Our CCTV and fibre installers carry four boxes up a ladder: a fibre tester, a camera monitor, a cable tester and a multimeter. I want one handheld OTDR with a CCTV tester and meter built in. It has to find a break 60 km out on single-mode fibre at 1310 and 1550 nm, show the picture from coax (BNC) and network (RJ45) cameras, and power the camera under test: 12 V at 2 A, or 15 W over the network cable. Fibre plugs are SC. The meter takes 4 mm shrouded leads, 600 V CAT II and 10 A. A torch and a distance reading for roof voids would save them two more tools.

They'll hold it in one hand for an hour and work it with the other, so keep it under 1.5 kg, and whatever they hold it by must survive a 100 N snatch. It goes in a bag pocket of 320 x 190 x 55 mm. The screen needs at least 7 inches across the diagonal and has to be readable in sun. Eight hours on a charge with no camera fed, -10 to 50 °C, dusty sites but not rain. It will get dropped a metre onto concrete, and the screen must live.

We'd make 5,000 a year at a factory cost under $400, and the optics will eat a good part of that. We mould plastics and assemble instruments ourselves. We have no two-shot press, and there is one fibre splicing bench on one shift, so don't plan on more of either.

**Design reasoning**

**What sets the size**

The bag pocket and the screen pull against each other. An 8 inch panel has an active area of 172 x 108 mm, or 203 mm across. A 10.1 inch panel is about 217 x 136 mm. That is 45 mm wider and 28 mm taller, and would bring the instrument to 335 x 198 mm, outside the pocket. So I take 8 inches.

Four keys and four meter jacks stand in a column to the right of the glass. A row below the screen would save width, but the jacks reach 22 mm deep. They would cut through the main board just where its sockets line the bottom edge, and bring mains voltage next to the network cable.

Behind the display, the main board lies at a depth of 13 mm. Behind that I put three things side by side: optics on the left, battery in the middle, meter on the right. Laying the battery over the optics would free some width, but its 13.8 mm and a 2 mm floor would take the depth from 48 to 64 mm against 55 allowed. A hump on the top edge, 50 mm wide at its foot, holds the torch and the rangefinder.

**Holding it and dropping it**

A strap across the back would cover the battery door and add a hand's thickness to the depth. I put it at the left end, where the overall width comes to 290 mm with strap and pad.

The strap's ends wrap two 4.5 mm bars in a moulded PC-ABS anchor. With the hand loop at its shortest, 130 mm, and 100 N pulling at one point, each end carries about 80 N. Over the 20 mm span that is 80 x 20 / 8 = 200 N mm, on a section of 8.9 mm³: 22 MPa, less than half of what PC-ABS yields at. The anchor's two ears enter the case and are pinned by the case screws. At the hole each ear has about 17 mm², so 50 N gives 3 MPa.

A one metre drop brings 1.35 x 9.81 x 1 = 13 J. Soft corners moulded onto the shells would need the two-shot press that we don't have, or a second moulding run for each shell. Instead, each end gets a separate hollow TPE boot, pushed on, with a 2 mm ledge trapped between anchor and case. The boots stand 7 mm in front of the glass and 16 mm beyond the case ends at top and bottom, though only 2 mm beyond the hinges. If a corner gives 8 mm, the average force is about 1.7 kN. Bumper and anchor are each symmetrical, so one mould makes both ends. That serves the cost aim.

**Sun and scratches**

One black polycarbonate cover does both jobs. Shut, it lies 2 mm off the glass, its rim landing beside it. Raised, it is a shade about 140 mm deep. It must stay at any angle. Bought friction hinges would do that, but they are dear for a cover of about 100 g. I use two TPU bushes squeezed round 4 mm steel pins. The cover's weight makes about 0.08 N m; I estimate 0.25 N m of friction after the rubber has relaxed. A pair of magnets holds it shut.

It opens to 210 degrees, where its arms lie flat on stops. If somebody leans on the edge there with 10 N, each hinge sees about 100 N, so a rib box in the shell backs each hinge.

**Light**

At 1550 nm, 60 km loses about 60 x 0.2 = 12 dB; at 1310 nm, 60 x 0.35 = 21 dB. Two pulsed lasers, a combiner, a 50:50 coupler and an avalanche photodiode should give 26 and 28 dB, still to be tested.

That chain needs five splices. At 5,000 a year it is 100 a working day, or five hours at three minutes each, which one bench can do. A third wavelength would add two splices and bring it to seven hours, with little left for rework. The fibres lie in an oval ABS tray that keeps every bend in it at 30 mm radius or more. The tray screws down over the OTDR board and stays open to the splicer until the rear shell goes on.

**Power and heat**

Eight hours at 5 W needs 40 Wh. The pack has 7.4 x 7.8 = 58 Wh, for 11 hours; the surplus is for cold days, or for about 40 minutes of feeding a 12 V, 2 A camera. It weighs 270 g and comes out through a rear door.

A 12 V, 2 A camera costs about 27 W at the converter's input, so nearly 3 W stays inside. There is no fan to draw in dust. Heat from processor and converters passes through the board and soft pads into a 1 mm aluminium frame behind the display. A pad squeezed to 3 mm over 30 x 30 mm passes a watt for about 1.1 K. The frame also carries the main board. In steel it would weigh about 165 g instead of 57 g.

**Mains voltage beside a finger**

Each jack is a nickel-plated brass tube in its own PA6 sleeve. The brass begins 4.8 mm inside the collar's nose. The meter has its own board, where a slot 6 mm wide separates the live side from the circuits that can be touched.

**Making it**

At 5,000 a year, moulds pay for shells, door, panels, cover, tray and sleeves. The shells are flame-retardant PC-ABS, with a 3 mm front, 2.5 mm outer walls, a 2 mm battery bay, draft and rounded inside corners. The port panels are separate plates in grooves, so the shells need no slides there. Bumpers and port flap are TPE. The keys are pressed in silicone over carbon pills, and the board is their stop. Frame and shield can are laser cut, which needs no press tools. Jacks are turned from bar, and hinge pins are cold headed. Display, touch glass, optics, sockets, pack, magnets and screws are bought.

**Order of assembly**

Tape and glass go into the front shell from outside. It is then laid face down for display, light pipes, keys, frame and key board. The main board follows with the coax panel, then the meter board with its jacks and sleeves. The OTDR board, optic ports with their flap, and tray go in, and the fibre is spliced and laid. The rear shell is held off while speaker, camera and aerial are plugged in on 80 mm leads. Cover and pins come next, because the bumpers then stand behind the pin heads. The strap is threaded on its loose anchor, the bumpers are pushed on, and the anchors and their screws lock them. Battery, door and calibration finish it.

**Check against the brief**

- Size: met, 290 x 170 x 48 mm with the hand loop at about 140 mm. At its longest, 160 mm, it stands some 10 mm further out, and 300 mm still fits. The longer boots that the drop calls for make it 186 mm high, which fits too.
- Mass: met as drawn, 1.35 kg. Longer boots, strap buckle, isolated converter, meter fuse and dust covers have to share the 150 g that are left, and are still to be weighed.
- One hand for an hour: not shown. The weight acts about 140 mm from the hand, which puts nearly 2 N m on the wrist, so installers have to try it before release.
- Screen: met, 8 inches. Readability in sun is to be tested.
- Eight hours: met at room temperature, 11 hours with no camera fed. At -10 °C the pack must still give 40 of its 58 Wh, which is to be tested.
- 60 km: to be tested.
- SC plugs: met at the OTDR and power meter ports, missed at the red fault locator, which has an FC socket. A locator with a 2.5 mm push-in port, which takes SC plugs, must take its place, with an M8 neck to suit the hole in the coax panel.
- Camera pictures, torch and distance reading: the sockets and modules are fitted; to be tested.
- Camera supply: to be tested at 50 °C. A thermal switch on the main board, not drawn, is to stop the converters at 65 °C, so in hot weather full output may only last for short spells. That would fall short of the brief: a better heat path from frame to case has to be worked out, or the buyer asked whether spells will do. The network feed shares the tester's ground. A mains fault on a camera's cable could thus reach the metal sockets, so the feed needs an isolated converter, whose room and heat have to be worked out.
- -10 to 50 °C: to be tested.
- Meter, 600 V CAT II and 10 A: to be tested. The 10 A input has no fuse in the model; one that can break 600 V must be given room on the meter board. The jacks are drawn for 4 mm shrouded leads, with an 8.2 mm well round a 6.4 mm collar, and that fit needs a test too.
- 100 N snatch: bars and ears meet it. The strap's hook-and-loop is the weak link: about 40 N on 19 x 36 mm, or 6 N/cm². To be tested. Worn or dusty, it may slip and drop the tester from a ladder, so one end must be sewn fast and the other held by a buckle.
- Drop: to be tested, above all flat on the top edge, where the hinges touch once the boots give 2 mm. If a corner gives 8 mm they will, so the boots must reach 8 mm further at the top, 2 mm more than that takes, and, being symmetrical, at the bottom: 170 + 2 x 8 = 186 mm, inside the pocket's 190.
- Dust: to be tested. Tape, lapped shells, flap and caps protect the glass and the fibre ports, but the nine bottom sockets and one of the three BNC sockets are open, with small gaps round the bottom ones and the rangefinder. The sockets must get rubber covers and a third BNC cap, and the gaps a foam seal.
- Cost: not costed. The shared end moulds, rubber-bush hinges and laser-cut sheet serve it.

One more trade-off: at 210 degrees the cover leans back over the top ports, about 33 mm above the case on their middle line but only some 20 mm at the front of a BNC plug. With plugs fitted, it has to stay further forward.

The model that follows has none of these six changes yet: locator, network feed, strap ends, boots, meter fuse and dust covers. All hold up its release, the locator because its neck settles the hole in the coax panel's mould.

design.py (build123d, millimetres) builds the pieces and their assembly, and ends with product, the parts list, where each made piece names the folder of its shop programs. Its other words: bodies: what moves as one, the first standing still; joins: how the copies of a body hold; joints: a tree, each at 0 in the pose drawn; holds_by: the pair that keeps a setting, or hand, or load; stops: copies that meet at the end of a range; cables: drawn only; order: each copy with the way it comes from, and how far; show: about six seconds of the product at work; stands: false if it is held, hung or bolted down; comes_out: pulls right out; flexes: a piece that bends as the hinge; in_place: wound, tied or threaded where it sits; limbs: a latch, tab or flap that bends as part of its piece; carries: the load of its use; yearly: how many are made in a year; spec: the ratings, loads, sizes and flows of such a product. Part 1 of 2:

FILE: design.py
"""Handheld OTDR with CCTV tester: 8 inch touch screen, friction-hinged cover, bumpers and hand strap."""
import functools
import math

from build123d import *

# Places are (x, z) from the middle of the front face; y is the depth behind that face.

# Case
MID_Z = 85
CASE_W, CASE_H, CASE_D, SEAM, WALL = 238, 138, 39, 19, 2.5
FASCIA_H, FASCIA_T, BAND_Z, BAND_BEVEL = 144, 3, 63, 8
HUMP_FOOT, HUMP_TOP, HUMP_Z = 25, 22, 82
DRAFT, REAR_DRAFT, LIP = 0.5, 1, 1.5
SHUT_OFF = 4  # the lean of faces beside which a mould's halves shut on each other
BOSS_D, PILOT, CLEAR = 6, 2.35, 3.2  # for 2.9 tapping screws
SMALL_BOSS, SMALL_PILOT, SMALL_CLEAR = 5, 1.75, 2.7  # for 2.2 tapping screws
EAR_X, EAR_Z, EAR_W, EAR_T = 109.5, 36, 9, 3  # the case screws pin the anchors' ears
EAR_SCREWS = [(i * EAR_X, k * EAR_Z) for i in (-1, 1) for k in (-1, 1)]
MID_SCREWS, CASE_SCREW_Y = [(34, 62.5), (22, -62.5)], 23

# Screen
SCREEN, SCREEN_W, SCREEN_H = (-12, -1.5), 172, 108
GLASS, GLASS_W, GLASS_H, GLASS_T, TAPE_T = (-10.5, 0.5), 187, 124, 1, 0.5  # the shut cover's rim lands beside the glass
PARTING = GLASS_T + TAPE_T
LCD_W, LCD_H, LCD_T = 184, 114, 5
FRAME_Y, FRAME_T, FRAME_TAB = 9, 1, 6
FRAME_SCREWS = [(-109, -52), (-109, 50), (-17, -62), (76, -62), (10, 58.5), (58, 58.5)]  # clear of the sockets' legs
FLEX_SLOT, FLEX_SLOT_W, FLEX_SLOT_H = (-24.5, 42), 25, 4
TAIL, TAIL_W, TAIL_H = (-33.5, 58.5), 10, 2  # the touch panel's ribbon passes a notch inside the tape and this slot

# Keys, lamps and meter jacks
KEY_X, KEY_W, KEY_H, KEY_PITCH, KEY_PROUD, KEY_TRAVEL = 94.5, 14.5, 8.5, 15, 1.2, 0.9
KEYS = [(KEY_X, 47 - i * KEY_PITCH) for i in range(4)]
PILL_D, PILL_T, WEB_Y, WEB_W, WEB_T = 5, 0.5, 4, 1.6, 0.75  # the web is a cone of 45 degrees, its thickness taken along the stroke
LAMPS, PIPE_D, PIPE_FOOT = [(KEY_X - 6.5, 57), (KEY_X + 6.5, 57)], 2.2, 5.4
JACK_PITCH, SLEEVE_D, SLEEVE_FLOOR = 12, 10.4, 2.5
WELL_D, COLLAR_D, NOSE_D = 8.2, 6.4, 4.3  # 4 mm safety socket, IEC 61010-2-033: the plug's shroud, 8 by 6.5, goes between well and collar
JACKS = [(KEY_X, -17.5 - i * JACK_PITCH) for i in range(4)]
JACK_D, JACK_L, JACK_BORE, JACK_DEEP, JACK_PIN, JACK_PIN_L = 4.8, 17.5, 4, 15, 3, 3.5  # the brass begins 4.8 inside the collar's nose

# Cover
HINGE_X, HINGE_Y, HINGE_Z, KNUCKLE_R, KNUCKLE_L, LUG_L, HINGE_GAP = 99, 0.5, 78, 5, 9, 3.6, 0.4
LUG_AT = (KNUCKLE_L + LUG_L) / 2 + HINGE_GAP  # each knuckle turns between two lugs of the shell
LUG_XS = [i * HINGE_X + k * LUG_AT for i in (-1, 1) for k in (-1, 1)]
COVER_X = LUG_XS[-1] + LUG_L / 2
COVER_FROM, COVER_L, COVER_T, TAB_L, TAB_FOOT, TAB_TOP = 8, 146, 2.5, 6, 29, 19
OPEN, FOLDED, STOP_FROM, STOP_TO, STOP_Y = 144, 210, 5, 9, 11.8  # folded right back, the cover's arm lies flat on a stop behind the knuckle
STOP_W = 2 * LUG_AT - LUG_L + 0.2  # from lug to lug
BRACES = [(103.3, 2.4, 62), (107.5, 3, 54), (111.7, 2.4, 54)]  # x, width and foot of the ribs whose shelves box the corner under each hinge
LEAF_W, LEAF_L, LEAF_T = 26, 62, 1  # a leaf on the outer face leads the stop's moment into the cover
PIN_D, PIN_HOLE, PIN_L, PIN_HEAD, PIN_HEAD_T = 4, 3.96, 16.5, 6, 1.2  # a knurl under the head bites 0.1 a side into the outer lug; the shank is drawn plain
BUSH_D, BUSH_BORE, BUSH_L, BUSH_FLAT = 6.4, 3.8, 8, 2.8  # the bushes squeeze the dry pins, and hold the cover with 0.6 N m new and 0.25 relaxed
MAGNET_AT, MAGNET_W, MAGNET_H, MAGNET_T, MAGNET_SKIN = 142.5, 12, 3, 3, 1.1  # a pair keeps the cover shut with 5 N

# Bumpers, anchors and strap
BUMPER_X, BUMPER_H, BUMPER_D, SKIN, END_WALL = 109.5, 170, 48, 2.5, 4
BUMPER_ROWS = [(119, 17, BUMPER_H, BUMPER_D, 0, 10), (127, 18, 157, 40, 3, 11), (137, SEAM, 136, 28, 5, 11)]  # x, middle y, height, depth, pinch at the waist, corner
BUMPER_BEVEL, BUMPER_RIBS, RIB_T = 2, (7, 17, 27), 1.6  # ribs stand the hollow corners on the case
WAIST = [(128, 0), (129, 20), (132.5, 40), (135.5, 56), (134, 72), (128, 90)]  # the end face, x over z
ANCHOR_X, ANCHOR_H, ANCHOR_W, ANCHOR_T = 121, 130, 24, 2
POCKET_Z, POCKET_H, POCKET_W, BAR_X, BAR_D = 51, 17, 20, 130, 4.5
STRAP_W, STRAP_T, STRAP_TAIL = 19, 1.2, 38
HOOK_L, LOOP_L, HOOK_T = 36, 84, 0.75  # hook-and-loop holds the tails, and sets the hand loop from 130 to 160
STRAP_X, STRAP_KNEES = -149, [(35, 11), (-52, 8.5)]  # the hand loop, and z and radius of its two bends
PAD_LIP, PAD_ROWS = 3.2, [(0, 27, 7), (12, 27.5, 8), (28, 27, 7), (50, 28, 8), (72, 28, 8.5), (86, 28, 8), (93, 27.5, 7.5), (98, 27, 7)]  # along the strap, width, thickness

# Top ports
PORT_Y, PANEL_Y, PANEL_Z, PANEL_T, PANEL_LAP, WINDOW_D = 21, 10, 64, 2, 2, 18
OPTIC_WINDOW, COAX_WINDOW = (-62.5, 52), (77, 62)  # middle and width
SC_X, SC_HOLES, SC_BOSS, SC_FLANGE, PORT_END = [-49.5, -75.5], 18, 4.5, 2, PANEL_Z - 16  # SC, IEC 61754-4
LOCATOR_X, PORT_PITCH, BNC_NECK, BNC_BODY, BNC_LEG, BNC_LEG_D = 54.5, 15, 12.7, 14, 5, 2
BNC_X = [LOCATOR_X + i * PORT_PITCH for i in (1, 2, 3)]
FLAP_W, FLAP_FRONT, FLAP_BRIM, HOOD_FRONT, HOOD_H = 55, 6, 3.5, 13, 7.5
SKIRT_H, SKIRT_GRIP, TETHER_Y, TETHER_W, TETHER_T, TETHER_SLACK = 2.5, 0.3, 28.5, 10, 1.2, 11
TOGGLE_W, TOGGLE_T = 18, 3  # the tether's T-head
TORCH, TORCH_W, RANGER, RANGER_W, RANGER_L, RANGER_T = (-11, 73.5), 6, (8, 64), 17, 35, 7

# Bottom sockets: places along x, width, height, length, and the mouth's width and height
SOCKET_Z = -68.5
SOCKETS = {
    "LAN jack": ([-90, -70], 16.5, 13, 21.5, 11.9, 6.8),  # RJ45, IEC 60603-7
    "HDMI socket": ([-51, -28], 15, 6, 12, 14, 4.6),  # HDMI type A
    "USB socket": ([-7], 14.4, 7, 14, 12.5, 5.1),  # USB type A, over its flare
    "Audio jack": ([10], 6, 5, 14, 3.6, 3.6),  # 3.5 mm, four poles
    "RS485 header": ([37], 9, 7.2, 9.2, 7.6, 5.4),  # 3.81 mm terminal plug
    "DC output": ([54], 9, 11, 14.5, 6.4, 6.4),  # barrel 5.5 x 2.5, which the charger's plug doesn't enter
    "DC socket": ([70], 9, 11, 14.5, 6.4, 6.4),  # barrel 5.5 x 2.1
}
DC_PINS = {"DC output": 2.5, "DC socket": 2}
LAN_CATCH, LAN_BODY, LAN_NOSE = 2.4, 6.3, 8.6  # the catch's end, and the room behind it for the plug's body and nose
LEGS = {  # the holes for their pegs and tags: aside, behind the mouth, diameter
    "LAN jack": [(-5.7, 10.9, 3.25), (5.7, 10.9, 3.25), (-7.8, 7.8, 1.6), (7.8, 7.8, 1.6)],
    "USB socket": [(-6.55, 9.65, 2.3), (6.55, 9.65, 2.3)],
    **{kind: [(0, 13.75, 1.6), (0, 7.75, 1.6), (-4.7, 10.75, 1.6)] for kind in DC_PINS},
}

# Boards
BOARD_T, MAIN_Y, KEY_BOARD_Y, METER_Y, SPACER_H, WASHER_T = 1.6, 13, 7, 22, 5, 0.5
MAIN_TOP = MAIN_Y + BOARD_T
OTDR_Y = MAIN_TOP + SPACER_H
OTDR_TOP = OTDR_Y + BOARD_T
OTDR, OTDR_W, OTDR_H = (-70, 0), 68, 86
OTDR_SCREWS = [(OTDR[0] + i * 28, k * 38) for i in (-1, 1) for k in (-1, 1)]
MAIN_SCREWS = [(8, -46), (62, -46), (8, 38), (70, 42)]
KEY_SCREWS = [(86, -9), (103, -9), (KEY_X, 57.5)]
METER_SCREWS = [(86, -20.5), (101.5, -59.5), (110.5, 10)]
BARRIER, BARRIER_L, BARRIER_W = (98.5, 21), 27, 6  # a slot parts the meter's floating side from all that can be touched
PROCESSOR, PROCESSOR_W = (-36, 0), 40
HOT_SPOTS, THERMAL_W, THERMAL_T = [PROCESSOR, (35, -30)], 30, 3.5  # pads under processor and step-up converters, squeezed by a seventh
PLUGS = {"display": (-20, 34), "touch": (TAIL[0], 34), "meter": (74, 31.5), "keys": (74, 18), "speaker": (63, 38), "battery": (72.5, -4), "otdr": (OPTIC_WINDOW[0], 52), "camera": (-27, 54),
         "locator": (LOCATOR_X, 38), "aerial": (-59, -46.5), "key board": (KEY_X, 24.5), "meter board": (90, 35.5), "otdr board": (OPTIC_WINDOW[0], 38), "power meter": (SC_X[1], 38)}

# Optics
LASERS, DIODE, PIGTAIL_W, PIGTAIL_L, BOOT_L = [(-84.5, -38), (-84.5, -30.5)], (-84.5, -21.5), 6, 12, 8
CAN, CAN_W, CAN_L, CAN_H, CAN_T, NOTCH_W, NOTCH_H = (-88, -13.5), 24, 26, 7, 0.5, 4.5, 5
BOOT_NOTCH_W, BOOT_NOTCH_Z = 6, 28  # in the OTDR board, for the port's boot and fibre
TRAY, TRAY_R, TRAY_Y, TRAY_T, TRAY_H, TRAY_LEG_D, TRAY_FOOT, TRAY_HOLE_R = (-73.5, 0), 38.7, 29, 1.5, 5.5, 10.4, 1, 22
TRAY_FLOOR, TRAY_WINDOW, TRAY_TABS, TAB_REACH, TAB_W, TAB_T = TRAY_Y + TRAY_T, ((-41, -9), 12, 38), (75, 105, 165), 2.5, 6, 1.2
FIBRE_R, LANE_X, LANE_Y, GROOVE = 30, -37.5, 31.5, 0.3  # the least bend, and the lane by which every lap returns
TUBE_D, TUBE_L, SPLICE_D, SPLICE_L = 3, 25, 1.5, 20
TUBES = [(-98 - 3.1 * i, TUBE_D, TUBE_L) for i in range(2)]
SPLICES = [(-103.4 - 1.6 * i, SPLICE_D, SPLICE_L) for i in range(5)]

# Rear
BAY, BAY_W, BAY_H, BAY_Y, BAY_T = (23, 0), 110, 88, 21.8, 2
PACK, PACK_W, PACK_H, PACK_T, HEADER_H, HEADER_PITCH = (17, 0), 96, 86, 13.8, 9.4, 3.96
HEADER_W, HEADER_L, HEADER_WELL = 8.5, 19.7, ((PLUGS["battery"][0] - 1.5, PLUGS["battery"][1]), 13, 23)  # the well has room for the plug and its latch
BULKHEAD_X, BULKHEAD_H, BULKHEAD_FROM, BUTTRESS_Z = PACK[0] + PACK_W / 2 + 0.3, 10, 18, (21, 33)
DOOR_W, DOOR_H, DOOR_SCREWS, DOOR_BOSS, DOOR_SEAT, INSERT_L = 118, 110, [(BAY[0], -49.5), (BAY[0], 49.5)], 8, 36, 6
SPEAKER, SPEAKER_D, CAMERA, CAMERA_W, CAMERA_T, AERIAL = (95, 49.5), 20, (0, 68), 8.5, 5, (-75, -55)
REAR_LEAD = 80  # the leads of these three are plugged in with the rear shell held off the case

CUT, UP, DOWN = Mode.SUBTRACT, (Align.CENTER, Align.CENTER, Align.MIN), (Align.CENTER, Align.CENTER, Align.MAX)


def depth(y):
    """The plane at depth y, drawn on in (x, z)."""
    return Plane.XZ.offset(-y)


def drawn(sketch, y0, y1, draft=0.0):
    """A sketch extruded from depth y0 to y1, narrowing as it goes."""
    with BuildPart() as part:
        with BuildSketch(depth(y0)):
            add(sketch)
        extrude(amount=y0 - y1, taper=draft)
    return part.part


def block(at, w, h, y0, y1, r=0.0, draft=DRAFT):
    with BuildSketch() as sketch, Locations(at):
        RectangleRounded(w, h, r) if r else Rectangle(w, h)
    return drawn(sketch.sketch, y0, y1, draft)


def posts(places, d, y0, y1, draft=0.0):
    with BuildSketch() as sketch, Locations(*places):
        Circle(d / 2)
    return drawn(sketch.sketch, y0, y1, draft)


def faces_at(part, y):
    """A part's flat faces at depth y, the largest last."""
    return part.faces().filter_by(Plane.XZ).filter_by_position(Axis.Y, y - 0.01, y + 0.01).sort_by(SortBy.AREA)


def turned(*profile):
    """A (radius, z) profile revolved about z."""
    with BuildPart() as part:
        with BuildSketch(Plane.XZ):
            Polygon(*profile, align=None)
        revolve(axis=Axis.Z)
    return part.part


# ---- Case

def outline(inset):
    """The case seen from the front, with its hump."""
    w, h = CASE_W / 2 - inset, CASE_H / 2 - inset
    half = [(w, -h), (w, h), (HUMP_FOOT - inset, h), (HUMP_TOP - inset, HUMP_Z - inset)]
    with BuildSketch() as sketch:
        Polygon(*half, *[(-x, z) for x, z in reversed(half)], align=None)
        fillet(sketch.vertices(), max(3.5 - inset, 2))
    return sketch.sketch


def openings():
    """Notches that both shells share along the seam: place, width, height, front and rear depth."""
    wall_z = CASE_H / 2
    return [*[((x, -wall_z), w + 1, 6, MAIN_TOP - 0.3, MAIN_TOP + h + 0.4) for xs, w, h, *_ in SOCKETS.values() for x in xs],
            *[((x, wall_z), w, 8, PORT_Y - WINDOW_D / 2, PORT_Y + WINDOW_D / 2) for x, w in (OPTIC_WINDOW, COAX_WINDOW)],
            *[((math.copysign(CASE_W / 2, x), z), 7, EAR_W + 1, SEAM - EAR_T / 2 - 0.2, SEAM + EAR_T / 2 + 0.2) for x, z in EAR_SCREWS],
            ((RANGER[0], HUMP_Z), RANGER_W + 1, 8, MAIN_TOP - 0.3, MAIN_TOP + RANGER_T + 0.4)]


def panel_slot(window, floor):
    return block((window[0], PANEL_Z + PANEL_T / 2), window[1] + 2 * PANEL_LAP + 1.2, PANEL_T + 0.5, SEAM, floor)


def panel_groove(window, floor, rib):
    """The groove for a port panel, from the shell's floor to the seam; its inner rib ends at depth rib."""
    x, w = window
    with BuildPart() as groove:
        add(block((x, PANEL_Z + 1), w + 2 * PANEL_LAP + 4, 6, floor, SEAM))
        add([panel_slot(window, floor), block((x, PANEL_Z - 1), w, 4, SEAM, rib)], mode=CUT)
    return groove.part


def torch_hole():
    with BuildPart() as hole, Locations((TORCH[0], SEAM, HUMP_Z)):
        Cylinder(2.7, 8)
    return hole.part


def knuckle(x, long):
    """A hinge barrel along x, its ends crowned for draft."""
    r, l = KNUCKLE_R, long / 2
    return Pos(x, 0, 0) * Rot(0, 90, 0) * turned((0, -l), (3.5, -l), (r - 0.3, 0.05 - l), (r, 0.3 - l), (r, l - 0.3), (r - 0.3, l - 0.05), (3.5, l), (0, l))


def web(x, wide, *profile):
    """A (y, z) profile, as wide along x to either side."""
    with BuildPart() as part:
        with BuildSketch(Plane.YZ.offset(x)):
            Polygon(*profile, align=None)
        extrude(amount=wide / 2, both=True)
    return part.part


def bush_outline(grow):
    """Round, with two flats that key the bush in its knuckle."""
    with BuildSketch() as sketch:
        Circle(BUSH_D / 2 + grow)
        Rectangle(2 * (BUSH_FLAT + grow), 2 * BUSH_D, mode=Mode.INTERSECT)
    return sketch.sketch


def bush_seat(side):
    with BuildPart() as seat:
        with BuildSketch(Plane.YZ.offset(side * HINGE_X)):
            add(bush_outline(-0.1))
        extrude(amount=KNUCKLE_L / 2, both=True)
    return seat.part


def pin_hole(side):
    with BuildPart() as hole, Locations(Location((side * HINGE_X, HINGE_Y, HINGE_Z), (0, 90, 0))):
        Cylinder(PIN_HOLE / 2, 2 * LUG_AT + LUG_L)
    return hole.part


def on_stop(along):
    """The (y, z) of the folded cover's outer face, so far along it from the hinge."""
    a, out = math.radians(FOLDED - 180), KNUCKLE_R + LEAF_T
    return HINGE_Y + along * math.sin(a) + out * math.cos(a), HINGE_Z + along * math.cos(a) - out * math.sin(a)


def stop_room(side):
    """The room between two lugs: above their gussets it narrows toward the rear, and the stop's tip with it."""
    x, foot = side * HINGE_X, CASE_H / 2 - 1
    with BuildPart() as room:
        add(web(x, STOP_W, (PARTING, foot), (STOP_Y, foot), (STOP_Y, HINGE_Z - 0.05), (PARTING, HINGE_Z + 3)))
        add(block((x, HINGE_Z + 2), STOP_W - 0.2, 20, PARTING, STOP_Y, draft=SHUT_OFF))
    return room.part

@functools.cache
def make_front_shell():
    root = outline(-(SEAM - FASCIA_T) * math.tan(math.radians(DRAFT)))
    roof = CASE_H / 2
    with BuildPart() as shell:
        with BuildSketch(mode=Mode.PRIVATE) as fascia:
            add(root)
            RectangleRounded(2 * BUMPER_X - 0.6, FASCIA_H, 1.5)
        add(drawn(fascia.sketch, 0, FASCIA_T))
        chamfer(shell.faces().sort_by(Axis.Y)[0].edges(), 0.6)
        with BuildSketch(Plane(Location((0, 0, BAND_Z), (90 - BAND_BEVEL, 0, 0)))):  # the top band leans back beside the hump
            Polygon((HUMP_FOOT + 4, 0), (BUMPER_X, 0), (BUMPER_X, 10), (HUMP_FOOT, 10), align=None)
            mirror(about=Plane.YZ)
        extrude(amount=3, mode=CUT)
        add(drawn(root, FASCIA_T, SEAM, DRAFT))
        add(drawn(outline(WALL / 2 + 0.1), SEAM, SEAM + LIP))
        add(drawn(outline(WALL), SEAM + LIP, FASCIA_T, DRAFT), mode=CUT)
        for window in (OPTIC_WINDOW, COAX_WINDOW):
            add(block((window[0], CASE_H / 2), window[1] + 2 * PANEL_LAP + 5, 8, SEAM + LIP, SEAM), mode=CUT)
            add(panel_groove(window, FASCIA_T, MAIN_Y - 0.5))
            add([block((window[0] + i * window[1] / 4, PANEL_Z + 1), 2, 4, FASCIA_T, PANEL_Y) for i in (-1, 1)])
        fillet(faces_at(shell, FASCIA_T)[-1].edges(), WALL / 2)  # inside corners are rounded with half the wall
        for x, z in MID_SCREWS:  # the lip gives way to the rear boss, and a rib ties the front one to the wall
            add(block((x, z), 10, 14, SEAM + LIP, SEAM), mode=CUT)
            add(block((x, math.copysign(CASE_H / 2 - WALL - 0.5, z)), 1.6, 3, FASCIA_T, SEAM))
        for at, w, h, y, _ in openings():
            add(block(at, w, h, SEAM + LIP, y), mode=CUT)
        add([torch_hole(), block((TORCH[0], HUMP_Z), 5.6, 8, SEAM + LIP, SEAM)], mode=CUT)
        add(block(SCREEN, LCD_W + 3.4, LCD_H + 3.4, FASCIA_T, FASCIA_T + 3, 2))  # fence round the display
        add(block(SCREEN, LCD_W + 0.6, LCD_H + 0.6, FASCIA_T + 3, FASCIA_T), mode=CUT)
        for places, top, floor in ((FRAME_SCREWS, FRAME_Y, 2.7), (KEY_SCREWS, KEY_BOARD_Y, 1.4), (METER_SCREWS, METER_Y, 4), (MID_SCREWS, SEAM, 4), (EAR_SCREWS, SEAM - EAR_T / 2, 4)):
            boss, pilot = (SMALL_BOSS, SMALL_PILOT) if top <= FRAME_Y else (BOSS_D, PILOT)
            add(posts(places, boss, FASCIA_T, top, DRAFT))
            add(posts(places, pilot, top, floor, DRAFT), mode=CUT)
        gusset = web(0, LUG_L - 0.2, (0.3, roof - 3), (PARTING, roof - 3), (PARTING, roof - 1), (STOP_Y, roof - 1), (STOP_Y, HINGE_Z), (HINGE_Y + 4.5, HINGE_Z + 2), (-2, HINGE_Z - 4), (0.3, roof + 2))
        for x, lean in zip(LUG_XS, (-0.6, 0.6) * 2):  # each lug has a gusset down to the case, which leans in for draft
            add(Pos(x, 0, 0) * Rot(0, 0, lean) * gusset)
            add(Pos(0, HINGE_Y, HINGE_Z) * knuckle(x, LUG_L))
        for side in (-1, 1):
            add(web(side * HINGE_X, STOP_W, (STOP_Y - 4.3, FASCIA_H / 2 - 0.2), (PARTING, FASCIA_H / 2 - 0.3), (PARTING, roof - 1), (STOP_Y, roof - 1),
                    (STOP_Y, on_stop(STOP_TO)[1] - 0.2), on_stop(STOP_TO), on_stop(STOP_FROM)) & stop_room(side))
            for x, wide, foot in BRACES:
                add(block((side * x, (foot + roof - 1) / 2), wide, roof - 1 - foot, FASCIA_T, PANEL_Y))
                add(block((side * (x + CASE_W / 2 - 1) / 2, foot + 0.9), CASE_W / 2 - 1 - x, 1.8, FASCIA_T, PANEL_Y))
            add(pin_hole(side), mode=CUT)
        add(block((0, HINGE_Z - MAGNET_AT), MAGNET_W + 0.2, MAGNET_H + 0.2, FASCIA_T + WALL / 2, MAGNET_SKIN, draft=0), mode=CUT)
        add([block(GLASS, GLASS_W + 1, GLASS_H + 1, 0, PARTING, 2.5), block(SCREEN, SCREEN_W + 2, SCREEN_H + 2, FASCIA_T, 0, 1), block(TAIL, TAIL_W, TAIL_H, FASCIA_T, 0, 0.5)], mode=CUT)
        add([block(at, KEY_W + 0.7, KEY_H + 0.7, FASCIA_T, 0, 1.8) for at in KEYS], mode=CUT)
        add([posts(JACKS, SLEEVE_D + 0.3, FASCIA_T, 0), posts(LAMPS, PIPE_D + 0.2, FASCIA_T, 0)], mode=CUT)
    return shell.part


@functools.cache
def make_rear_shell():
    floor, ledge = CASE_D - WALL, CASE_D - BAY_T
    with BuildPart() as shell:
        add(drawn(outline(0), SEAM, CASE_D, REAR_DRAFT))
        fillet(shell.faces().sort_by(Axis.Y)[-1].edges(), 2.5)
        add([drawn(outline(WALL), SEAM, floor, REAR_DRAFT), drawn(outline(WALL / 2), SEAM, SEAM + LIP + 0.2)], mode=CUT)
        add([panel_groove(window, floor, PORT_Y + WINDOW_D / 2 + 1) for window in (OPTIC_WINDOW, COAX_WINDOW)])
        fillet(faces_at(shell, floor)[-1].edges(), WALL / 2)
        add([torch_hole(), *[block(at, w, h, SEAM, y) for at, w, h, _, y in openings()]], mode=CUT)
        # battery bay, with a ledge for the door and a well for the plug
        add(block(BAY, DOOR_W + 5, DOOR_H + 5, floor, ledge - BAY_T, 6))
        add(block(BAY, BAY_W + 2 * BAY_T, BAY_H + 2 * BAY_T, floor, BAY_Y - BAY_T, 4, REAR_DRAFT))
        fillet(faces_at(shell, ledge - BAY_T)[-1].inner_wires()[0].edges(), WALL / 2)
        fillet(faces_at(shell, BAY_Y - BAY_T)[-1].edges(), BAY_T)
        add([posts(DOOR_SCREWS, DOOR_BOSS + 4, floor, DOOR_SEAT - BAY_T, REAR_DRAFT), posts(DOOR_SCREWS, 8.5, floor, DOOR_SEAT - INSERT_L - 2.5, REAR_DRAFT)])
        add([block(BAY, DOOR_W + 1, DOOR_H + 0.6, CASE_D, ledge, 4.3), block(BAY, BAY_W, BAY_H, ledge, BAY_Y, 2, REAR_DRAFT)], mode=CUT)
        add([posts(DOOR_SCREWS, DOOR_BOSS + 0.8, ledge, DOOR_SEAT), posts(DOOR_SCREWS, 4, DOOR_SEAT, DOOR_SEAT - INSERT_L - 1)], mode=CUT)
        for side in (-1, 1):  # a bulkhead, buttressed against the bay's end, stops the pack in a fall
            high, end = BAY_H / 2 + 1, BAY[0] + BAY_W / 2 + 1
            add(block((BULKHEAD_X + RIB_T / 2, side * (BULKHEAD_FROM + high) / 2), RIB_T, high - BULKHEAD_FROM, BAY_Y, BAY_Y + BULKHEAD_H))
            add([block(((BULKHEAD_X + 1 + end) / 2, side * z), end - BULKHEAD_X - 1, RIB_T, BAY_Y, BAY_Y + BULKHEAD_H) for z in BUTTRESS_Z])
        fillet(faces_at(shell, BAY_Y).edges(), BAY_T / 2)
        add(block(*HEADER_WELL, BAY_Y + BAY_T / 2, BAY_Y - BAY_T, 1), mode=CUT)
        for places, end in ((MID_SCREWS, SEAM), (EAR_SCREWS, SEAM + EAR_T / 2)):
            add(posts(places, 9.6, floor, end, DRAFT))
            add([posts(places, 6.4, CASE_D, CASE_SCREW_Y, DRAFT), posts(places, CLEAR, CASE_SCREW_Y, end)], mode=CUT)
        # seats for speaker and camera
        add([posts([SPEAKER], SPEAKER_D + 3, floor, floor - 3), block(CAMERA, CAMERA_W + 3, CAMERA_W + 3, floor, floor - 3)])
        add([posts([SPEAKER], SPEAKER_D + 0.3, floor - 3, floor - 1), posts([SPEAKER], SPEAKER_D - 4, floor - 1, floor)], mode=CUT)
        add([block(CAMERA, CAMERA_W + 0.3, CAMERA_W + 0.3, floor - 3, floor), posts([CAMERA], 6, CASE_D, floor, 5)], mode=CUT)
        add([block((SPEAKER[0], SPEAKER[1] + 3.5 * i), 12, 2, CASE_D, floor, 0.8) for i in (-1, 0, 1)], mode=CUT)
    return shell.part


def panel(window):
    """A port panel lying on z = 0, its outer face up."""
    with BuildPart() as plate:
        with BuildSketch(), Locations((window[0], (PANEL_Y + CASE_D - WALL) / 2)):
            RectangleRounded(window[1] + 2 * PANEL_LAP, CASE_D - WALL - PANEL_Y - 0.5, 1)
        extrude(amount=PANEL_T)
    return plate.part


def make_coax_panel():
    with BuildPart() as plate:
        add(panel(COAX_WINDOW))
        with Locations(*[(x, PORT_Y) for x in BNC_X]):
            Cylinder(BNC_NECK / 2 + 0.1, PANEL_T, align=UP, mode=CUT)
        with Locations((LOCATOR_X, PORT_Y)):
            Cylinder(4.1, PANEL_T, align=UP, mode=CUT)
    return plate.part


def make_optic_panel():
    with BuildPart() as plate:
        add(panel(OPTIC_WINDOW))
        with Locations(*[(x, PORT_Y) for x in SC_X]):
            Box(13.2, 9.7, PANEL_T, align=UP, mode=CUT)
            with GridLocations(SC_HOLES, 0, 2, 1):
                Cone(2.2, 2.3, SC_BOSS, align=DOWN)
                with Locations((0, 0, 0.7)):
                    Cone(SMALL_PILOT / 2 + 0.025, SMALL_PILOT / 2 - 0.025, SC_BOSS + 0.7, align=DOWN, mode=CUT)
        with Locations((OPTIC_WINDOW[0], TETHER_Y - TETHER_T / 2 - 0.2)):  # the tether slides into this slot, and the rear shell shuts it
            Box(TETHER_W + 0.4, CASE_D - TETHER_Y, PANEL_T, align=(Align.CENTER, Align.MIN, Align.MIN), mode=CUT)
    return plate.part


def make_port_flap():
    """z = 0 is the top of the case. A skirt is squeezed into the window; the tether slides out through the panel as far as its T-head."""
    rear, neck = PORT_Y + WINDOW_D / 2 + 1, PANEL_Z - CASE_H / 2 - TETHER_SLACK
    with BuildPart() as flap:
        with BuildSketch(), Locations((0, PORT_Y)):
            RectangleRounded(OPTIC_WINDOW[1] + 2 * SKIRT_GRIP, WINDOW_D + 2 * SKIRT_GRIP, 1)
        extrude(amount=-SKIRT_H)
        chamfer(flap.faces().sort_by(Axis.Z)[0].edges(), 0.6)
        for front, w, high in ((FLAP_FRONT, FLAP_W, FLAP_BRIM), (HOOD_FRONT, FLAP_W - 1.5, HOOD_H)):
            with BuildSketch(), Locations((0, (front + rear) / 2)):
                RectangleRounded(w, rear - front, 2)
            extrude(amount=high, taper=3)
        fillet(flap.faces().sort_by(Axis.Z)[-1].edges(), 1)
        with BuildSketch(Plane.XY.offset(-SKIRT_H)), Locations((0, PORT_Y)):
            RectangleRounded(OPTIC_WINDOW[1] - 4, 13, 1)
        extrude(amount=HOOD_H + 0.7, taper=3, mode=CUT)
        with Locations((0, TETHER_Y - TETHER_T / 2, neck)):
            Box(TETHER_W, TETHER_T, -neck - 2, align=(Align.CENTER, Align.MIN, Align.MIN))
            Box(TOGGLE_W, TOGGLE_T, TOGGLE_T, align=(Align.CENTER, Align.MIN, Align.MAX))
    return flap.part


def make_battery_door():
    screws = [(0, z) for _, z in DOOR_SCREWS]
    with BuildPart() as door:
        add([block((0, 0), DOOR_W, DOOR_H, -BAY_T, 0, 4, 2), posts(screws, DOOR_BOSS, -BAY_T, DOOR_SEAT - CASE_D, 3)])
        with Locations(*[Location((x, 0, z), (-90, 0, 0)) for x, z in screws]):
            CounterSinkHole(CLEAR / 2, 3.45, counter_sink_angle=90)
        add([block((0, z), 30, 1.5, 0, -0.5, 0.5) for z in (-36, -39, -42)], mode=CUT)  # thumb grip
    return door.part


# ---- Cover

def cover_outline(inset):
    x, near, far = COVER_X - inset, -COVER_FROM - inset, inset - COVER_L
    half = [(TAB_TOP - inset / 4, far - TAB_L), (TAB_FOOT - inset / 4, far), (x, far), (x, near)]
    with BuildSketch() as sketch:
        Polygon(*half, *[(-x, z) for x, z in reversed(half)], align=None)
        fillet(sketch.vertices().filter_by(lambda v: v.Y < -COVER_L / 2), 5 - inset)
    return sketch.sketch


@functools.cache
def make_cover():
    """Shut, about its hinge axis; its rim lies on the fascia."""
    rim, inside = -HINGE_Y, COVER_T - KNUCKLE_R
    with BuildPart() as cover:
        add(drawn(cover_outline(0), rim, -KNUCKLE_R, 3))
        fillet(cover.faces().sort_by(Axis.Y)[0].edges().filter_by(lambda e: e.center().Z < -COVER_FROM - 1), 1.5)
        add(drawn(cover_outline(COVER_T), rim, inside, 3), mode=CUT)
        add(block((0, -MAGNET_AT), MAGNET_W + 3.5, MAGNET_H + 3.5, inside, rim - 0.2, 1, 3))
        add(block((0, -MAGNET_AT), MAGNET_W + 0.2, MAGNET_H + 0.2, rim - 0.2, rim - 0.2 - MAGNET_T, draft=0), mode=CUT)
        for side in (-1, 1):
            x, out = side * HINGE_X, -KNUCKLE_R - LEAF_T
            add([knuckle(x, KNUCKLE_L), web(x, KNUCKLE_L - 0.2, (-3.8, 3), (out, -1), (out, -COVER_FROM), (rim, -COVER_FROM - 2), (0.4, -KNUCKLE_R - 0.5), (0, 0))])
            with BuildSketch(mode=Mode.PRIVATE) as leaf:
                edge = COVER_X - 1.5
                corners = [(edge, -KNUCKLE_R - 0.5), (edge - 16, -KNUCKLE_R - 0.5), (edge - LEAF_W, -COVER_FROM - 4), (edge - LEAF_W, -20), (edge - 8, -LEAF_L), (edge, -LEAF_L)]
                Polygon(*[(side * u, z) for u, z in corners][::side], align=None)
                fillet(leaf.vertices(), 2)
            add(drawn(leaf.sketch, inside, out, 3))
            add([bush_seat(side), block((x, -COVER_FROM), 1.5, 8, out, inside - 0.3, 0.5, 1)], mode=CUT)
    return cover.part


def make_friction_bush():
    with BuildPart() as bush:
        with BuildSketch():
            add(bush_outline(0))
            Circle(BUSH_BORE / 2, mode=CUT)
        extrude(amount=-BUSH_L)
        chamfer(bush.faces().sort_by(Axis.Z)[0].outer_wire().edges(), 0.3)
    return bush.part


def make_hinge_pin():
    r, head = PIN_D / 2, PIN_HEAD / 2
    return turned((0, -PIN_L), (r - 0.4, -PIN_L), (r, 0.7 - PIN_L), (r, 0), (head, 0), (head, PIN_HEAD_T - 0.5), (head - 0.5, PIN_HEAD_T), (0, PIN_HEAD_T))


# ---- Bumpers and strap: those of the right-hand end, which are turned round for the left

def bumper_section(x, middle, high, deep, pinch, r):
    y, z = deep / 2, high / 2 - r
    with BuildSketch(Plane.YZ.offset(x).shift_origin((x, middle, 0))) as section:
        with BuildLine():
            Spline((y, -z), (y - pinch, 0), (y, z), tangents=[(0, 1), (0, 1)])
            for i in (-1, 1):
                RadiusArc((y, i * z), (y - r, i * (z + r)), -i * r)
                Line((y - r, i * (z + r)), (0, i * (z + r)))
            mirror(about=Plane.YZ)
        make_face()
    return section.sketch


def bumper_body(wall):
    rows = [(x, y, high - 2 * wall, deep - 2 * wall, pinch, r - wall) for x, y, high, deep, pinch, r in BUMPER_ROWS]
    x, y, high, deep, pinch, r = rows[0]
    shoulder = bumper_section(x, y, high - 0.4, deep - 0.4, pinch, r - 0.2)
    with BuildPart() as body:
        loft([bumper_section(BUMPER_X + wall, y, high, deep, pinch, r), shoulder], ruled=True)
        loft([shoulder, *[bumper_section(*row) for row in rows[1:]]])
        fillet(body.edges().filter_by(lambda e: abs(e.center().X - x) < 0.01), 6 - wall)
    return body.part


def beyond_waist(inset):
    """All that lies outside the waisted end face."""
    points = [(x - inset, z) for x, z in WAIST]
    with BuildSketch() as sketch:
        with BuildLine():
            end = Spline(*[(x, -z) for x, z in points[:0:-1]], *points)
            Polyline(end @ 1, (150, WAIST[-1][1]), (150, -WAIST[-1][1]), end @ 0)
        make_face()
    return drawn(sketch.sketch, -20, 60)


def stadium(grow, x0, x1, draft):
    """The anchor's outline, grown, drawn along x."""
    with BuildPart() as part:
        with BuildSketch(Plane.YZ.offset(x0)), Locations((SEAM, 0)):
            RectangleRounded(ANCHOR_W + 2 * grow, ANCHOR_H + 2 * grow, 9 + grow)
        extrude(amount=x1 - x0, taper=draft)
    return part.part


@functools.cache
def make_bumper():
    """A hollow boot: a lip hugs the case, and its ledge is trapped between the anchor and the end wall."""
    with BuildPart() as room:
        add(bumper_body(SKIN))
        add([beyond_waist(END_WALL), stadium(SKIN, CASE_W / 2, 140, DRAFT)], mode=CUT)
        with Locations(*[(BUMPER_X, y, 0) for y in BUMPER_RIBS]):
            Box(2 * (CASE_W / 2 - BUMPER_X), RIB_T, BUMPER_H, mode=CUT)
        with Locations((BUMPER_X, CASE_D / 2, 0)):
            Box(CASE_W / 2 - BUMPER_X, CASE_D, CASE_H + 0.3, align=(Align.MIN, Align.CENTER, Align.CENTER))
    with BuildPart() as bumper:
        add(bumper_body(0))
        add(beyond_waist(0), mode=CUT)
        fillet(bumper.faces().sort_by(Axis.X)[-1].edges(), 1.5)
        chamfer(bumper.faces().sort_by(Axis.X)[0].edges(), BUMPER_BEVEL)
        add([room.part, stadium(0.6, 140, ANCHOR_X, DRAFT), stadium(-4, ANCHOR_X, CASE_W / 2 - 1, 0)], mode=CUT)
        add(posts([(EAR_X, -EAR_Z), (EAR_X, EAR_Z)], 7, CASE_D - 1, BUMPER_D), mode=CUT)
    return bumper.part


def anchor_pockets():
    with BuildPart() as pockets:
        with BuildSketch(Plane.YZ.offset(140)), Locations((SEAM, -POCKET_Z), (SEAM, POCKET_Z)):
            RectangleRounded(POCKET_W, POCKET_H, 2)
        extrude(amount=BAR_X - 140, taper=1)
    return pockets.part


@functools.cache
def make_strap_anchor():
    with BuildPart() as room:
        add(stadium(-ANCHOR_T, ANCHOR_X, 140, DRAFT))
        add(beyond_waist(ANCHOR_T), mode=CUT)
        fillet(room.faces().sort_by(SortBy.AREA)[-1].edges(), ANCHOR_T / 2)
        with Locations((BAR_X, SEAM, -POCKET_Z - 3), (BAR_X, SEAM, POCKET_Z + 3)):
            Box(10, ANCHOR_W, POCKET_H + 10, align=(Align.MIN, Align.CENTER, Align.CENTER), mode=CUT)
    with BuildPart() as anchor:
        add(stadium(0, ANCHOR_X, 140, DRAFT))
        with BuildPart() as ears:
            with BuildSketch(Plane.YZ.offset(134)), Locations((SEAM, -EAR_Z), (SEAM, EAR_Z)):
                RectangleRounded(EAR_T + 0.4, EAR_W + 0.4, 0.6)
            extrude(amount=EAR_X - 4.5 - 134, taper=DRAFT)
        add(room.part - ears.part, mode=CUT)
        add([beyond_waist(0), anchor_pockets(), posts([(EAR_X, -EAR_Z), (EAR_X, EAR_Z)], CLEAR, 0, CASE_D)], mode=CUT)
        add(posts([(BAR_X, -POCKET_Z), (BAR_X, POCKET_Z)], BAR_D, SEAM - ANCHOR_W / 2 + 1, SEAM + ANCHOR_W / 2 - 1))
    return anchor.part


def strap_path():
    """The strap's middle line in (x, z) as straights and arcs: tail, round the top bar, down the hand, round the bottom bar, tail."""
    (x0, z0, r0), (x1, z1, r1) = [(STRAP_X + r, z, r) for z, r in STRAP_KNEES]
    layer, wrap = STRAP_T + 2 * HOOK_T, (BAR_D + STRAP_T) / 2
    wheels = [(STRAP_X + layer, z0 - STRAP_TAIL, 0), (x0, z0, layer - r0), (-BAR_X, POCKET_Z, wrap), (x0, z0, r0),
              (x1, z1, r1), (-BAR_X, -POCKET_Z, wrap), (x1, z1, layer - r1), (STRAP_X + layer, z1 + STRAP_TAIL, 0)]  # radius above 0: anticlockwise
    edges = []
    for (xa, za, ra), (xb, zb, rb) in zip(wheels, wheels[1:]):
        way = math.atan2(zb - za, xb - xa) - math.asin((rb - ra) / math.hypot(xb - xa, zb - za))
        right = Vector(math.sin(way), -math.cos(way))
        start, end = Vector(xa, za) + right * ra, Vector(xb, zb) + right * rb
        if edges:
            edges.append(Edge.make_tangent_arc(edges[-1] @ 1, edges[-1] % 1, start))
        edges.append(Edge.make_line(start, end))
    return edges

def strap_section(edge, at):
    """The plane across the strap: x along its width, y toward its outer face."""
    return Plane(depth(SEAM).from_local_coords(edge @ at), x_dir=(0, -1, 0), z_dir=((edge % at).X, 0, (edge % at).Y))


def make_hand_strap():
    path = strap_path()
    with BuildPart() as strap:
        with BuildSketch(strap_section(path[0], 0)):
            Rectangle(STRAP_W, STRAP_T)
        sweep(path=depth(SEAM) * Wire(path))
    return strap.part


def hand_side(out):
    """All that lies on the hand's side of a line which runs out beyond the strap's middle."""
    z, r = STRAP_KNEES[1]
    with BuildSketch() as sketch:
        with Locations((STRAP_X + r, z)):
            Polygon((0, 0), (100, -100 * math.tan(math.radians(SHUT_OFF))), (100, 200), (0, 200), align=None)
        offset(amount=r + out)
    return drawn(sketch.sketch, SEAM - CASE_D, SEAM + CASE_D)


def pad_channel():
    """The strap's room in the pad; its sides lean apart toward the hand."""
    with BuildPart() as channel:
        with BuildSketch(Plane.YZ.offset(STRAP_X - STRAP_T)), Locations((SEAM, 0)):
            Rectangle(STRAP_W + 0.1, CASE_H + CASE_D)
        extrude(amount=CASE_D, taper=-SHUT_OFF)
        add(hand_side(STRAP_T / 2), mode=Mode.INTERSECT)
    return channel.part


def make_strap_pad():
    """A cushion whose channel takes both layers of the strap."""
    path = Wire(strap_path()[6:8])
    with BuildPart() as pad:  # foam and cloth facing are one body
        for along, wide, thick in PAD_ROWS:
            with BuildSketch(strap_section(path, along / path.length)), Locations((0, -PAD_LIP - 1)):
                Trapezoid(wide, thick + 1, 86, align=(Align.CENTER, Align.MIN))
                fillet(vertices().group_by(Axis.Y)[-1], 0.7 * thick)
        loft()
        add([hand_side(-PAD_LIP), pad_channel()], mode=CUT)
    return pad.part


# ---- Keys and jacks

def make_key():
    """A cap on a conical web that snaps through at about 2.5 N, in a vented frame which shell and board shut in."""
    foot, skirt = WEB_Y + WEB_W, ((0, 0), KEY_W + 2 * WEB_W, KEY_H + 2 * WEB_W)
    with BuildPart() as key:
        add(block((0, 0), KEY_W, KEY_H, WEB_Y, -KEY_PROUD, 1.5, 1))
        fillet(key.faces().sort_by(Axis.Y)[0].edges(), 0.5)
        with BuildPart():
            add(block((0, 0), KEY_W + 6.5, KEY_PITCH - 0.5, FASCIA_T, KEY_BOARD_Y, 2, 0))
            add([block(*skirt, FASCIA_T, foot, 1.5 + WEB_W, 0), block((0, 0), 1.5, KEY_PITCH, KEY_BOARD_Y, KEY_BOARD_Y - 0.5)], mode=CUT)
        add(block(*skirt, foot, WEB_Y, 1.5 + WEB_W, 45))
        add([block(*skirt, KEY_BOARD_Y, foot + WEB_T, 1.5 + WEB_W, 0), block(*skirt, foot + WEB_T, WEB_Y + WEB_T, 1.5 + WEB_W, 45)], mode=CUT)
        add(posts([(0, 0)], PILL_D, WEB_Y, KEY_BOARD_Y - KEY_TRAVEL - PILL_T))
    return key.part


def make_light_pipe():
    """Its hollow foot stands over the lamp, shut in between shell and board."""
    r, foot, end = PIPE_D / 2, PIPE_FOOT / 2, FASCIA_T + 0.1 - KEY_BOARD_Y
    return turned((0, end + 1.4), (1.55, end + 1.4), (1.6, end), (foot - 0.05, end), (foot, 0), (r, 0), (r, FASCIA_T - 0.2), (r - 0.4, FASCIA_T + 0.2), (0, FASCIA_T + 0.2))


def make_jack_sleeve():
    """The insulating well, z = 0 on the meter board. Its collar sheathes the brass, and keeps a finger 4 mm off it."""
    r, well, collar, bore, shoulder, top = SLEEVE_D / 2, WELL_D / 2, COLLAR_D / 2, JACK_D / 2, METER_Y - FASCIA_T, METER_Y + 0.3
    return turned((bore + 0.18, 0), (r + 0.4, 0), (r + 0.65, shoulder), (r + 0.05, shoulder), (r, top), (well + 0.18, top), (well, SLEEVE_FLOOR),
                  (collar, SLEEVE_FLOOR), (collar - 0.18, top), (NOSE_D / 2, top), (NOSE_D / 2, JACK_L + 0.2), (bore + 0.02, JACK_L + 0.2))


def make_meter_jack():
    r, bore, pin, floor = JACK_D / 2, JACK_BORE / 2, JACK_PIN / 2, JACK_L - JACK_DEEP
    return turned((0, -JACK_PIN_L), (pin - 0.3, -JACK_PIN_L), (pin, 0.3 - JACK_PIN_L), (pin, 0), (r, 0), (r, JACK_L), (bore + 0.2, JACK_L), (bore, JACK_L - 0.2), (bore, floor), (0, floor - 1.2))


# ---- Flat pieces and boards: z points to the rear, so a place (x, z) is drawn at (x, -z)

def flat(places):
    return [(x, -z) for x, z in places]


def make_display_frame():
    with BuildPart() as frame:
        with BuildSketch() as sketch:
            with Locations(*flat([SCREEN])):
                Rectangle(LCD_W + 3, LCD_H)
            for x, y in flat(FRAME_SCREWS):
                with Locations((x + 3, y) if x < SCREEN[0] - LCD_W / 2 else (x, y - math.copysign(3, y))):
                    Rectangle(FRAME_TAB + 6, FRAME_TAB) if x < SCREEN[0] - LCD_W / 2 else Rectangle(FRAME_TAB, FRAME_TAB + 6)
            fillet(sketch.vertices(), 1)
            with Locations(*flat(FRAME_SCREWS)):
                Circle(SMALL_CLEAR / 2, mode=CUT)
            with Locations(*flat(MAIN_SCREWS + OTDR_SCREWS)):
                Circle(2.1, mode=CUT)
            with Locations(*flat([FLEX_SLOT])):
                SlotOverall(FLEX_SLOT_W, FLEX_SLOT_H, mode=CUT)
        extrude(amount=FRAME_T)
    return frame.part


def sheet(w, h, t, r=1.0):
    with BuildPart() as part:
        with BuildSketch():
            RectangleRounded(w, h, r)
        extrude(amount=t)
    return part.part


def make_glass_tape():
    with BuildPart() as tape:
        add(sheet(GLASS_W, GLASS_H, TAPE_T, 2))
        with Locations((SCREEN[0] - GLASS[0], GLASS[1] - SCREEN[1])):
            add(sheet(SCREEN_W + 3, SCREEN_H + 3, TAPE_T), mode=CUT)
        with Locations((TAIL[0] - GLASS[0], GLASS[1] - TAIL[1] + 4)):
            add(sheet(TAIL_W, TAIL_H + 8, TAPE_T), mode=CUT)
    return tape.part


def make_display_foam():
    return sheet(170, 8, 1.5)


def make_battery_foam():
    return sheet(40, 10, 2)


def board(corners, holes, hole_d=CLEAR, notches=(), notch_d=0):
    with BuildPart() as part:
        with BuildSketch() as sketch:
            Polygon(*flat(corners)[::-1], align=None)
            fillet(sketch.vertices(), 1.5)
            with Locations(*flat(holes)):
                Circle(hole_d / 2, mode=CUT)
            for at in flat(notches):
                with Locations(at):
                    Circle(notch_d / 2, mode=CUT)
        extrude(amount=BOARD_T)
    return part.part


def make_main_board():
    corners = [(-104, -65.5), (16, -65.5), (16, -56), (28, -56), (28, -65.5), (80, -65.5), (80, 43), (107.5, 43), (107.5, 61.5), (40, 61.5), (40, 56), (28, 56), (28, 61.5),
               (18, 61.5), (18, 77), (-18, 77), (-18, 61.5), (-104, 61.5)]
    with BuildPart() as part:
        add(board(corners, MAIN_SCREWS + OTDR_SCREWS))
        with BuildSketch(), Locations(*flat([FLEX_SLOT])):
            SlotOverall(FLEX_SLOT_W, FLEX_SLOT_H)
        extrude(amount=BOARD_T, mode=CUT)
        with BuildSketch(), Locations(*flat([(x, SOCKET_Z + 10.45) for x in SOCKETS["HDMI socket"][0]])), GridLocations(14.5, 0, 2, 1):
            SlotOverall(2.7, 0.9, rotation=90)
        extrude(amount=BOARD_T, mode=CUT)
        legs = [((x + aside, SOCKET_Z + behind), d) for kind in LEGS for x in SOCKETS[kind][0] for aside, behind, d in LEGS[kind]]
        legs += [((x + i * BNC_LEG, PANEL_Z - BNC_BODY / 2), BNC_LEG_D) for x in BNC_X for i in (-1, 1)]
        legs += [((PLUGS["battery"][0], PLUGS["battery"][1] + i * HEADER_PITCH), 1.7) for i in range(-2, 3)]
        for at, d in legs:
            with Locations(*flat([at])):
                Cylinder(d / 2, BOARD_T, align=UP, mode=CUT)
    return part.part


def make_otdr_board():
    left, right, high, a, b = OTDR[0] - OTDR_W / 2, OTDR[0] + OTDR_W / 2, OTDR_H / 2, SC_X[0] + BOOT_NOTCH_W / 2, SC_X[0] - BOOT_NOTCH_W / 2
    return board([(left, -high), (right, -high), (right, high), (a, high), (a, BOOT_NOTCH_Z), (b, BOOT_NOTCH_Z), (b, high), (left, high)], OTDR_SCREWS)


def make_key_board():
    return board([(82, -13), (107, -13), (107, 30), (105.5, 31.5), (105.5, 61.5), (82, 61.5)], KEY_SCREWS, SMALL_CLEAR, JACKS[:1], 13)


def make_meter_board():
    corners = [(82, -63.5), (115, -63.5), (115, -42), (103.5, -42), (103.5, -30), (115, -30), (115, 30), (103.5, 30), (103.5, 40), (82, 40)]
    with BuildPart() as part:
        add(board(corners, METER_SCREWS + JACKS))
        with Locations(*flat([BARRIER])):
            add(sheet(BARRIER_L, BARRIER_W, BOARD_T), mode=CUT)
    return part.part


# ---- Optics

def oval(x, r):
    """Two half rounds, a splice's length apart."""
    with BuildSketch() as sketch, Locations((x, 0)):
        SlotCenterToCenter(SPLICE_L, 2 * r, rotation=90)
    return sketch.sketch


def tray_tabs(grow, y0, y1, draft=0):
    """The places where tabs reach in from the tray's rim."""
    with BuildSketch() as sketch:
        for angle in TRAY_TABS:
            with Locations(Location((TRAY[0], SPLICE_L / 2), angle), Location((TRAY[0], -SPLICE_L / 2), -angle)), Locations((TRAY_R - TRAY_T, 0)):
                Rectangle(2 * (TAB_REACH + grow), TAB_W + 2 * grow)
    return drawn(sketch.sketch & oval(TRAY[0], TRAY_R - TRAY_T + 0.4), y0, y1, draft)


def seat_y(d):
    return TRAY_FLOOR + d / 2 - GROOVE


def make_fibre_tray():
    """An oval track: the fibre laps a guide that it can't bend tighter than, under tabs, from one groove to the next."""
    top, guide = TRAY_Y + TRAY_H, LANE_X - 0.5 - FIBRE_R
    ring = oval(guide, FIBRE_R) - oval(guide, FIBRE_R - TRAY_T) - Rectangle(4 * TRAY_R + CASE_W, TUBE_L + 4)
    with BuildPart() as tray:
        add([drawn(oval(TRAY[0], TRAY_R), TRAY_Y, top, 1), posts(OTDR_SCREWS, TRAY_LEG_D, TRAY_Y, TRAY_FLOOR, 1), posts(OTDR_SCREWS, TRAY_LEG_D, TRAY_Y, OTDR_TOP, 1)])
        add(drawn(oval(TRAY[0], TRAY_R - TRAY_T), top, TRAY_FLOOR, 1), mode=CUT)
        add([posts(OTDR_SCREWS, TRAY_LEG_D - 2.4, top, OTDR_TOP + TRAY_FOOT, 1), posts(OTDR_SCREWS, CLEAR, OTDR_TOP + TRAY_FOOT, OTDR_TOP)], mode=CUT)
        add([drawn(ring, TRAY_FLOOR, top - 1), tray_tabs(0, top - TAB_T, top)])
        add([tray_tabs(0.6, TRAY_Y, top - TAB_T, 3), drawn(oval(TRAY[0], TRAY_HOLE_R), TRAY_FLOOR, TRAY_Y, 1), block(*TRAY_WINDOW, TRAY_Y, top, 2, 0) & drawn(oval(TRAY[0], TRAY_R - TRAY_T - 0.1), TRAY_Y, top)], mode=CUT)
        for x, d, long in TUBES + SPLICES:
            with Locations((x, seat_y(d), 0)):
                Cylinder(d / 2 + 0.02, long + 0.4, mode=CUT)
    return tray.part


def make_shield_can():
    """Open side on z = 0: a lid with four walls bent down,"""
    with BuildPart() as can:
        for plane, span, width in ((Plane.XZ, CAN_W, CAN_L), (Plane.YZ, CAN_L, CAN_W)):
            with BuildSketch(plane) as section:
                for inset, mode in ((0, Mode.ADD), (CAN_T, CUT)):
                    RectangleRounded(span - 2 * inset, 2 * (CAN_H - inset), 2 * CAN_T - inset, mode=mode)
                split(bisect_by=Plane.XZ, keep=Keep.BOTTOM)
            extrude(amount=width / 2 - 3 * CAN_T, both=True)
        with Locations((CAN_W / 2, CAN[1] - DIODE[1], 0)):
            Box(3 * CAN_T, NOTCH_W, NOTCH_H, align=UP, mode=CUT)
    return can.part


# ---- Bought pieces

def make_touch_glass():
    return sheet(GLASS_W, GLASS_H, GLASS_T, 2)


def make_display():
    return sheet(LCD_W, LCD_H, LCD_T)


def make_magnet():
    return sheet(MAGNET_W, MAGNET_H, MAGNET_T, 0.2)


def make_socket(kind):
    """On the board at z = 0, its mouth at y = 0 facing +y."""
    _, w, h, long, mouth_w, mouth_h = SOCKETS[kind]
    axis = 6.5 if kind in DC_PINS else 5.2 if kind == "LAN jack" else h / 2
    with BuildPart() as socket:
        Box(w, long, h, align=(Align.CENTER, Align.MAX, Align.MIN))
        with BuildSketch(Plane.XZ), Locations((0, axis)):
            Circle(mouth_w / 2) if mouth_w == mouth_h else Rectangle(mouth_w, mouth_h)
            if kind in DC_PINS:
                Circle(DC_PINS[kind] / 2, mode=CUT)
            if kind in ("HDMI socket", "USB socket"):
                with Locations((0, 0.6)):
                    Rectangle(11, 1.4, mode=CUT)
        extrude(amount=LAN_CATCH + LAN_BODY if kind == "LAN jack" else long - 3, mode=CUT)
        if kind == "LAN jack":  # the latch's two slots, and the room behind its catch
            for wide, low, high, start in ((6.3, -mouth_h, 1.5, 0), (4.06, 0, 3.2, 0), (6.3, 0, 3.2, LAN_CATCH)):
                with Locations((0, -start, axis + mouth_h / 2 + low)):
                    Box(wide, LAN_CATCH + LAN_NOSE - start, high - low, align=(Align.CENTER, Align.MAX, Align.MIN), mode=CUT)
    return socket.part


def make_bnc_socket():
    """BNC 75 ohm, IEC 61169-8, right-angle; z = 0 is the panel's inner face."""
    r = BNC_NECK / 2
    with BuildPart() as bnc:
        Box(BNC_BODY, 2 * (PORT_Y - MAIN_TOP), BNC_BODY, align=DOWN)
        add(turned((0, 0), (r, 0), (r, 5.5), (4.8, 5.5), (4.8, 17), (4.15, 17), (4.15, 8.5), (1.1, 8.5), (1.1, 14), (0.7, 14), (0.7, 10), (0, 10)))
        with Locations((0, 0, 13)), PolarLocations(5, 2):
            Cylinder(1, 1, rotation=(0, 90, 0))
    return bnc.part


def make_bnc_nut():
    with BuildPart() as nut:
        add(turned((BNC_NECK / 2, 0), (7.4, 0), (7.4, 2.2), (7.1, 2.5), (BNC_NECK / 2, 2.5)))
        with Locations((0, 0, 1.5)):
            Box(2, 16, 1, align=UP, mode=CUT)
    return nut.part


def make_bnc_cap():
    with BuildPart() as cap:
        add(turned((4.65, 0), (6.5, 0), (6.5, 11.5), (5.5, 12.5), (0, 12.5), (0, 11), (4.65, 11)))
        with Locations((0, 9, 11)):  # the pull tab points to the rear
            add(sheet(7, 14, 1.5, 3))
    return cap.part


def make_fault_locator():
    """FC receptacle, IEC 61754-13: M8 x 0.75, ferrule 2.5."""
    return turned((0, -16), (3, -16), (3, -6), (5, -6), (5, 0), (4, 0), (4, 10.5), (3.1, 10.5), (3.1, 6), (1.9, 6), (1.9, 10), (1.25, 10), (1.25, 4), (0, 4))
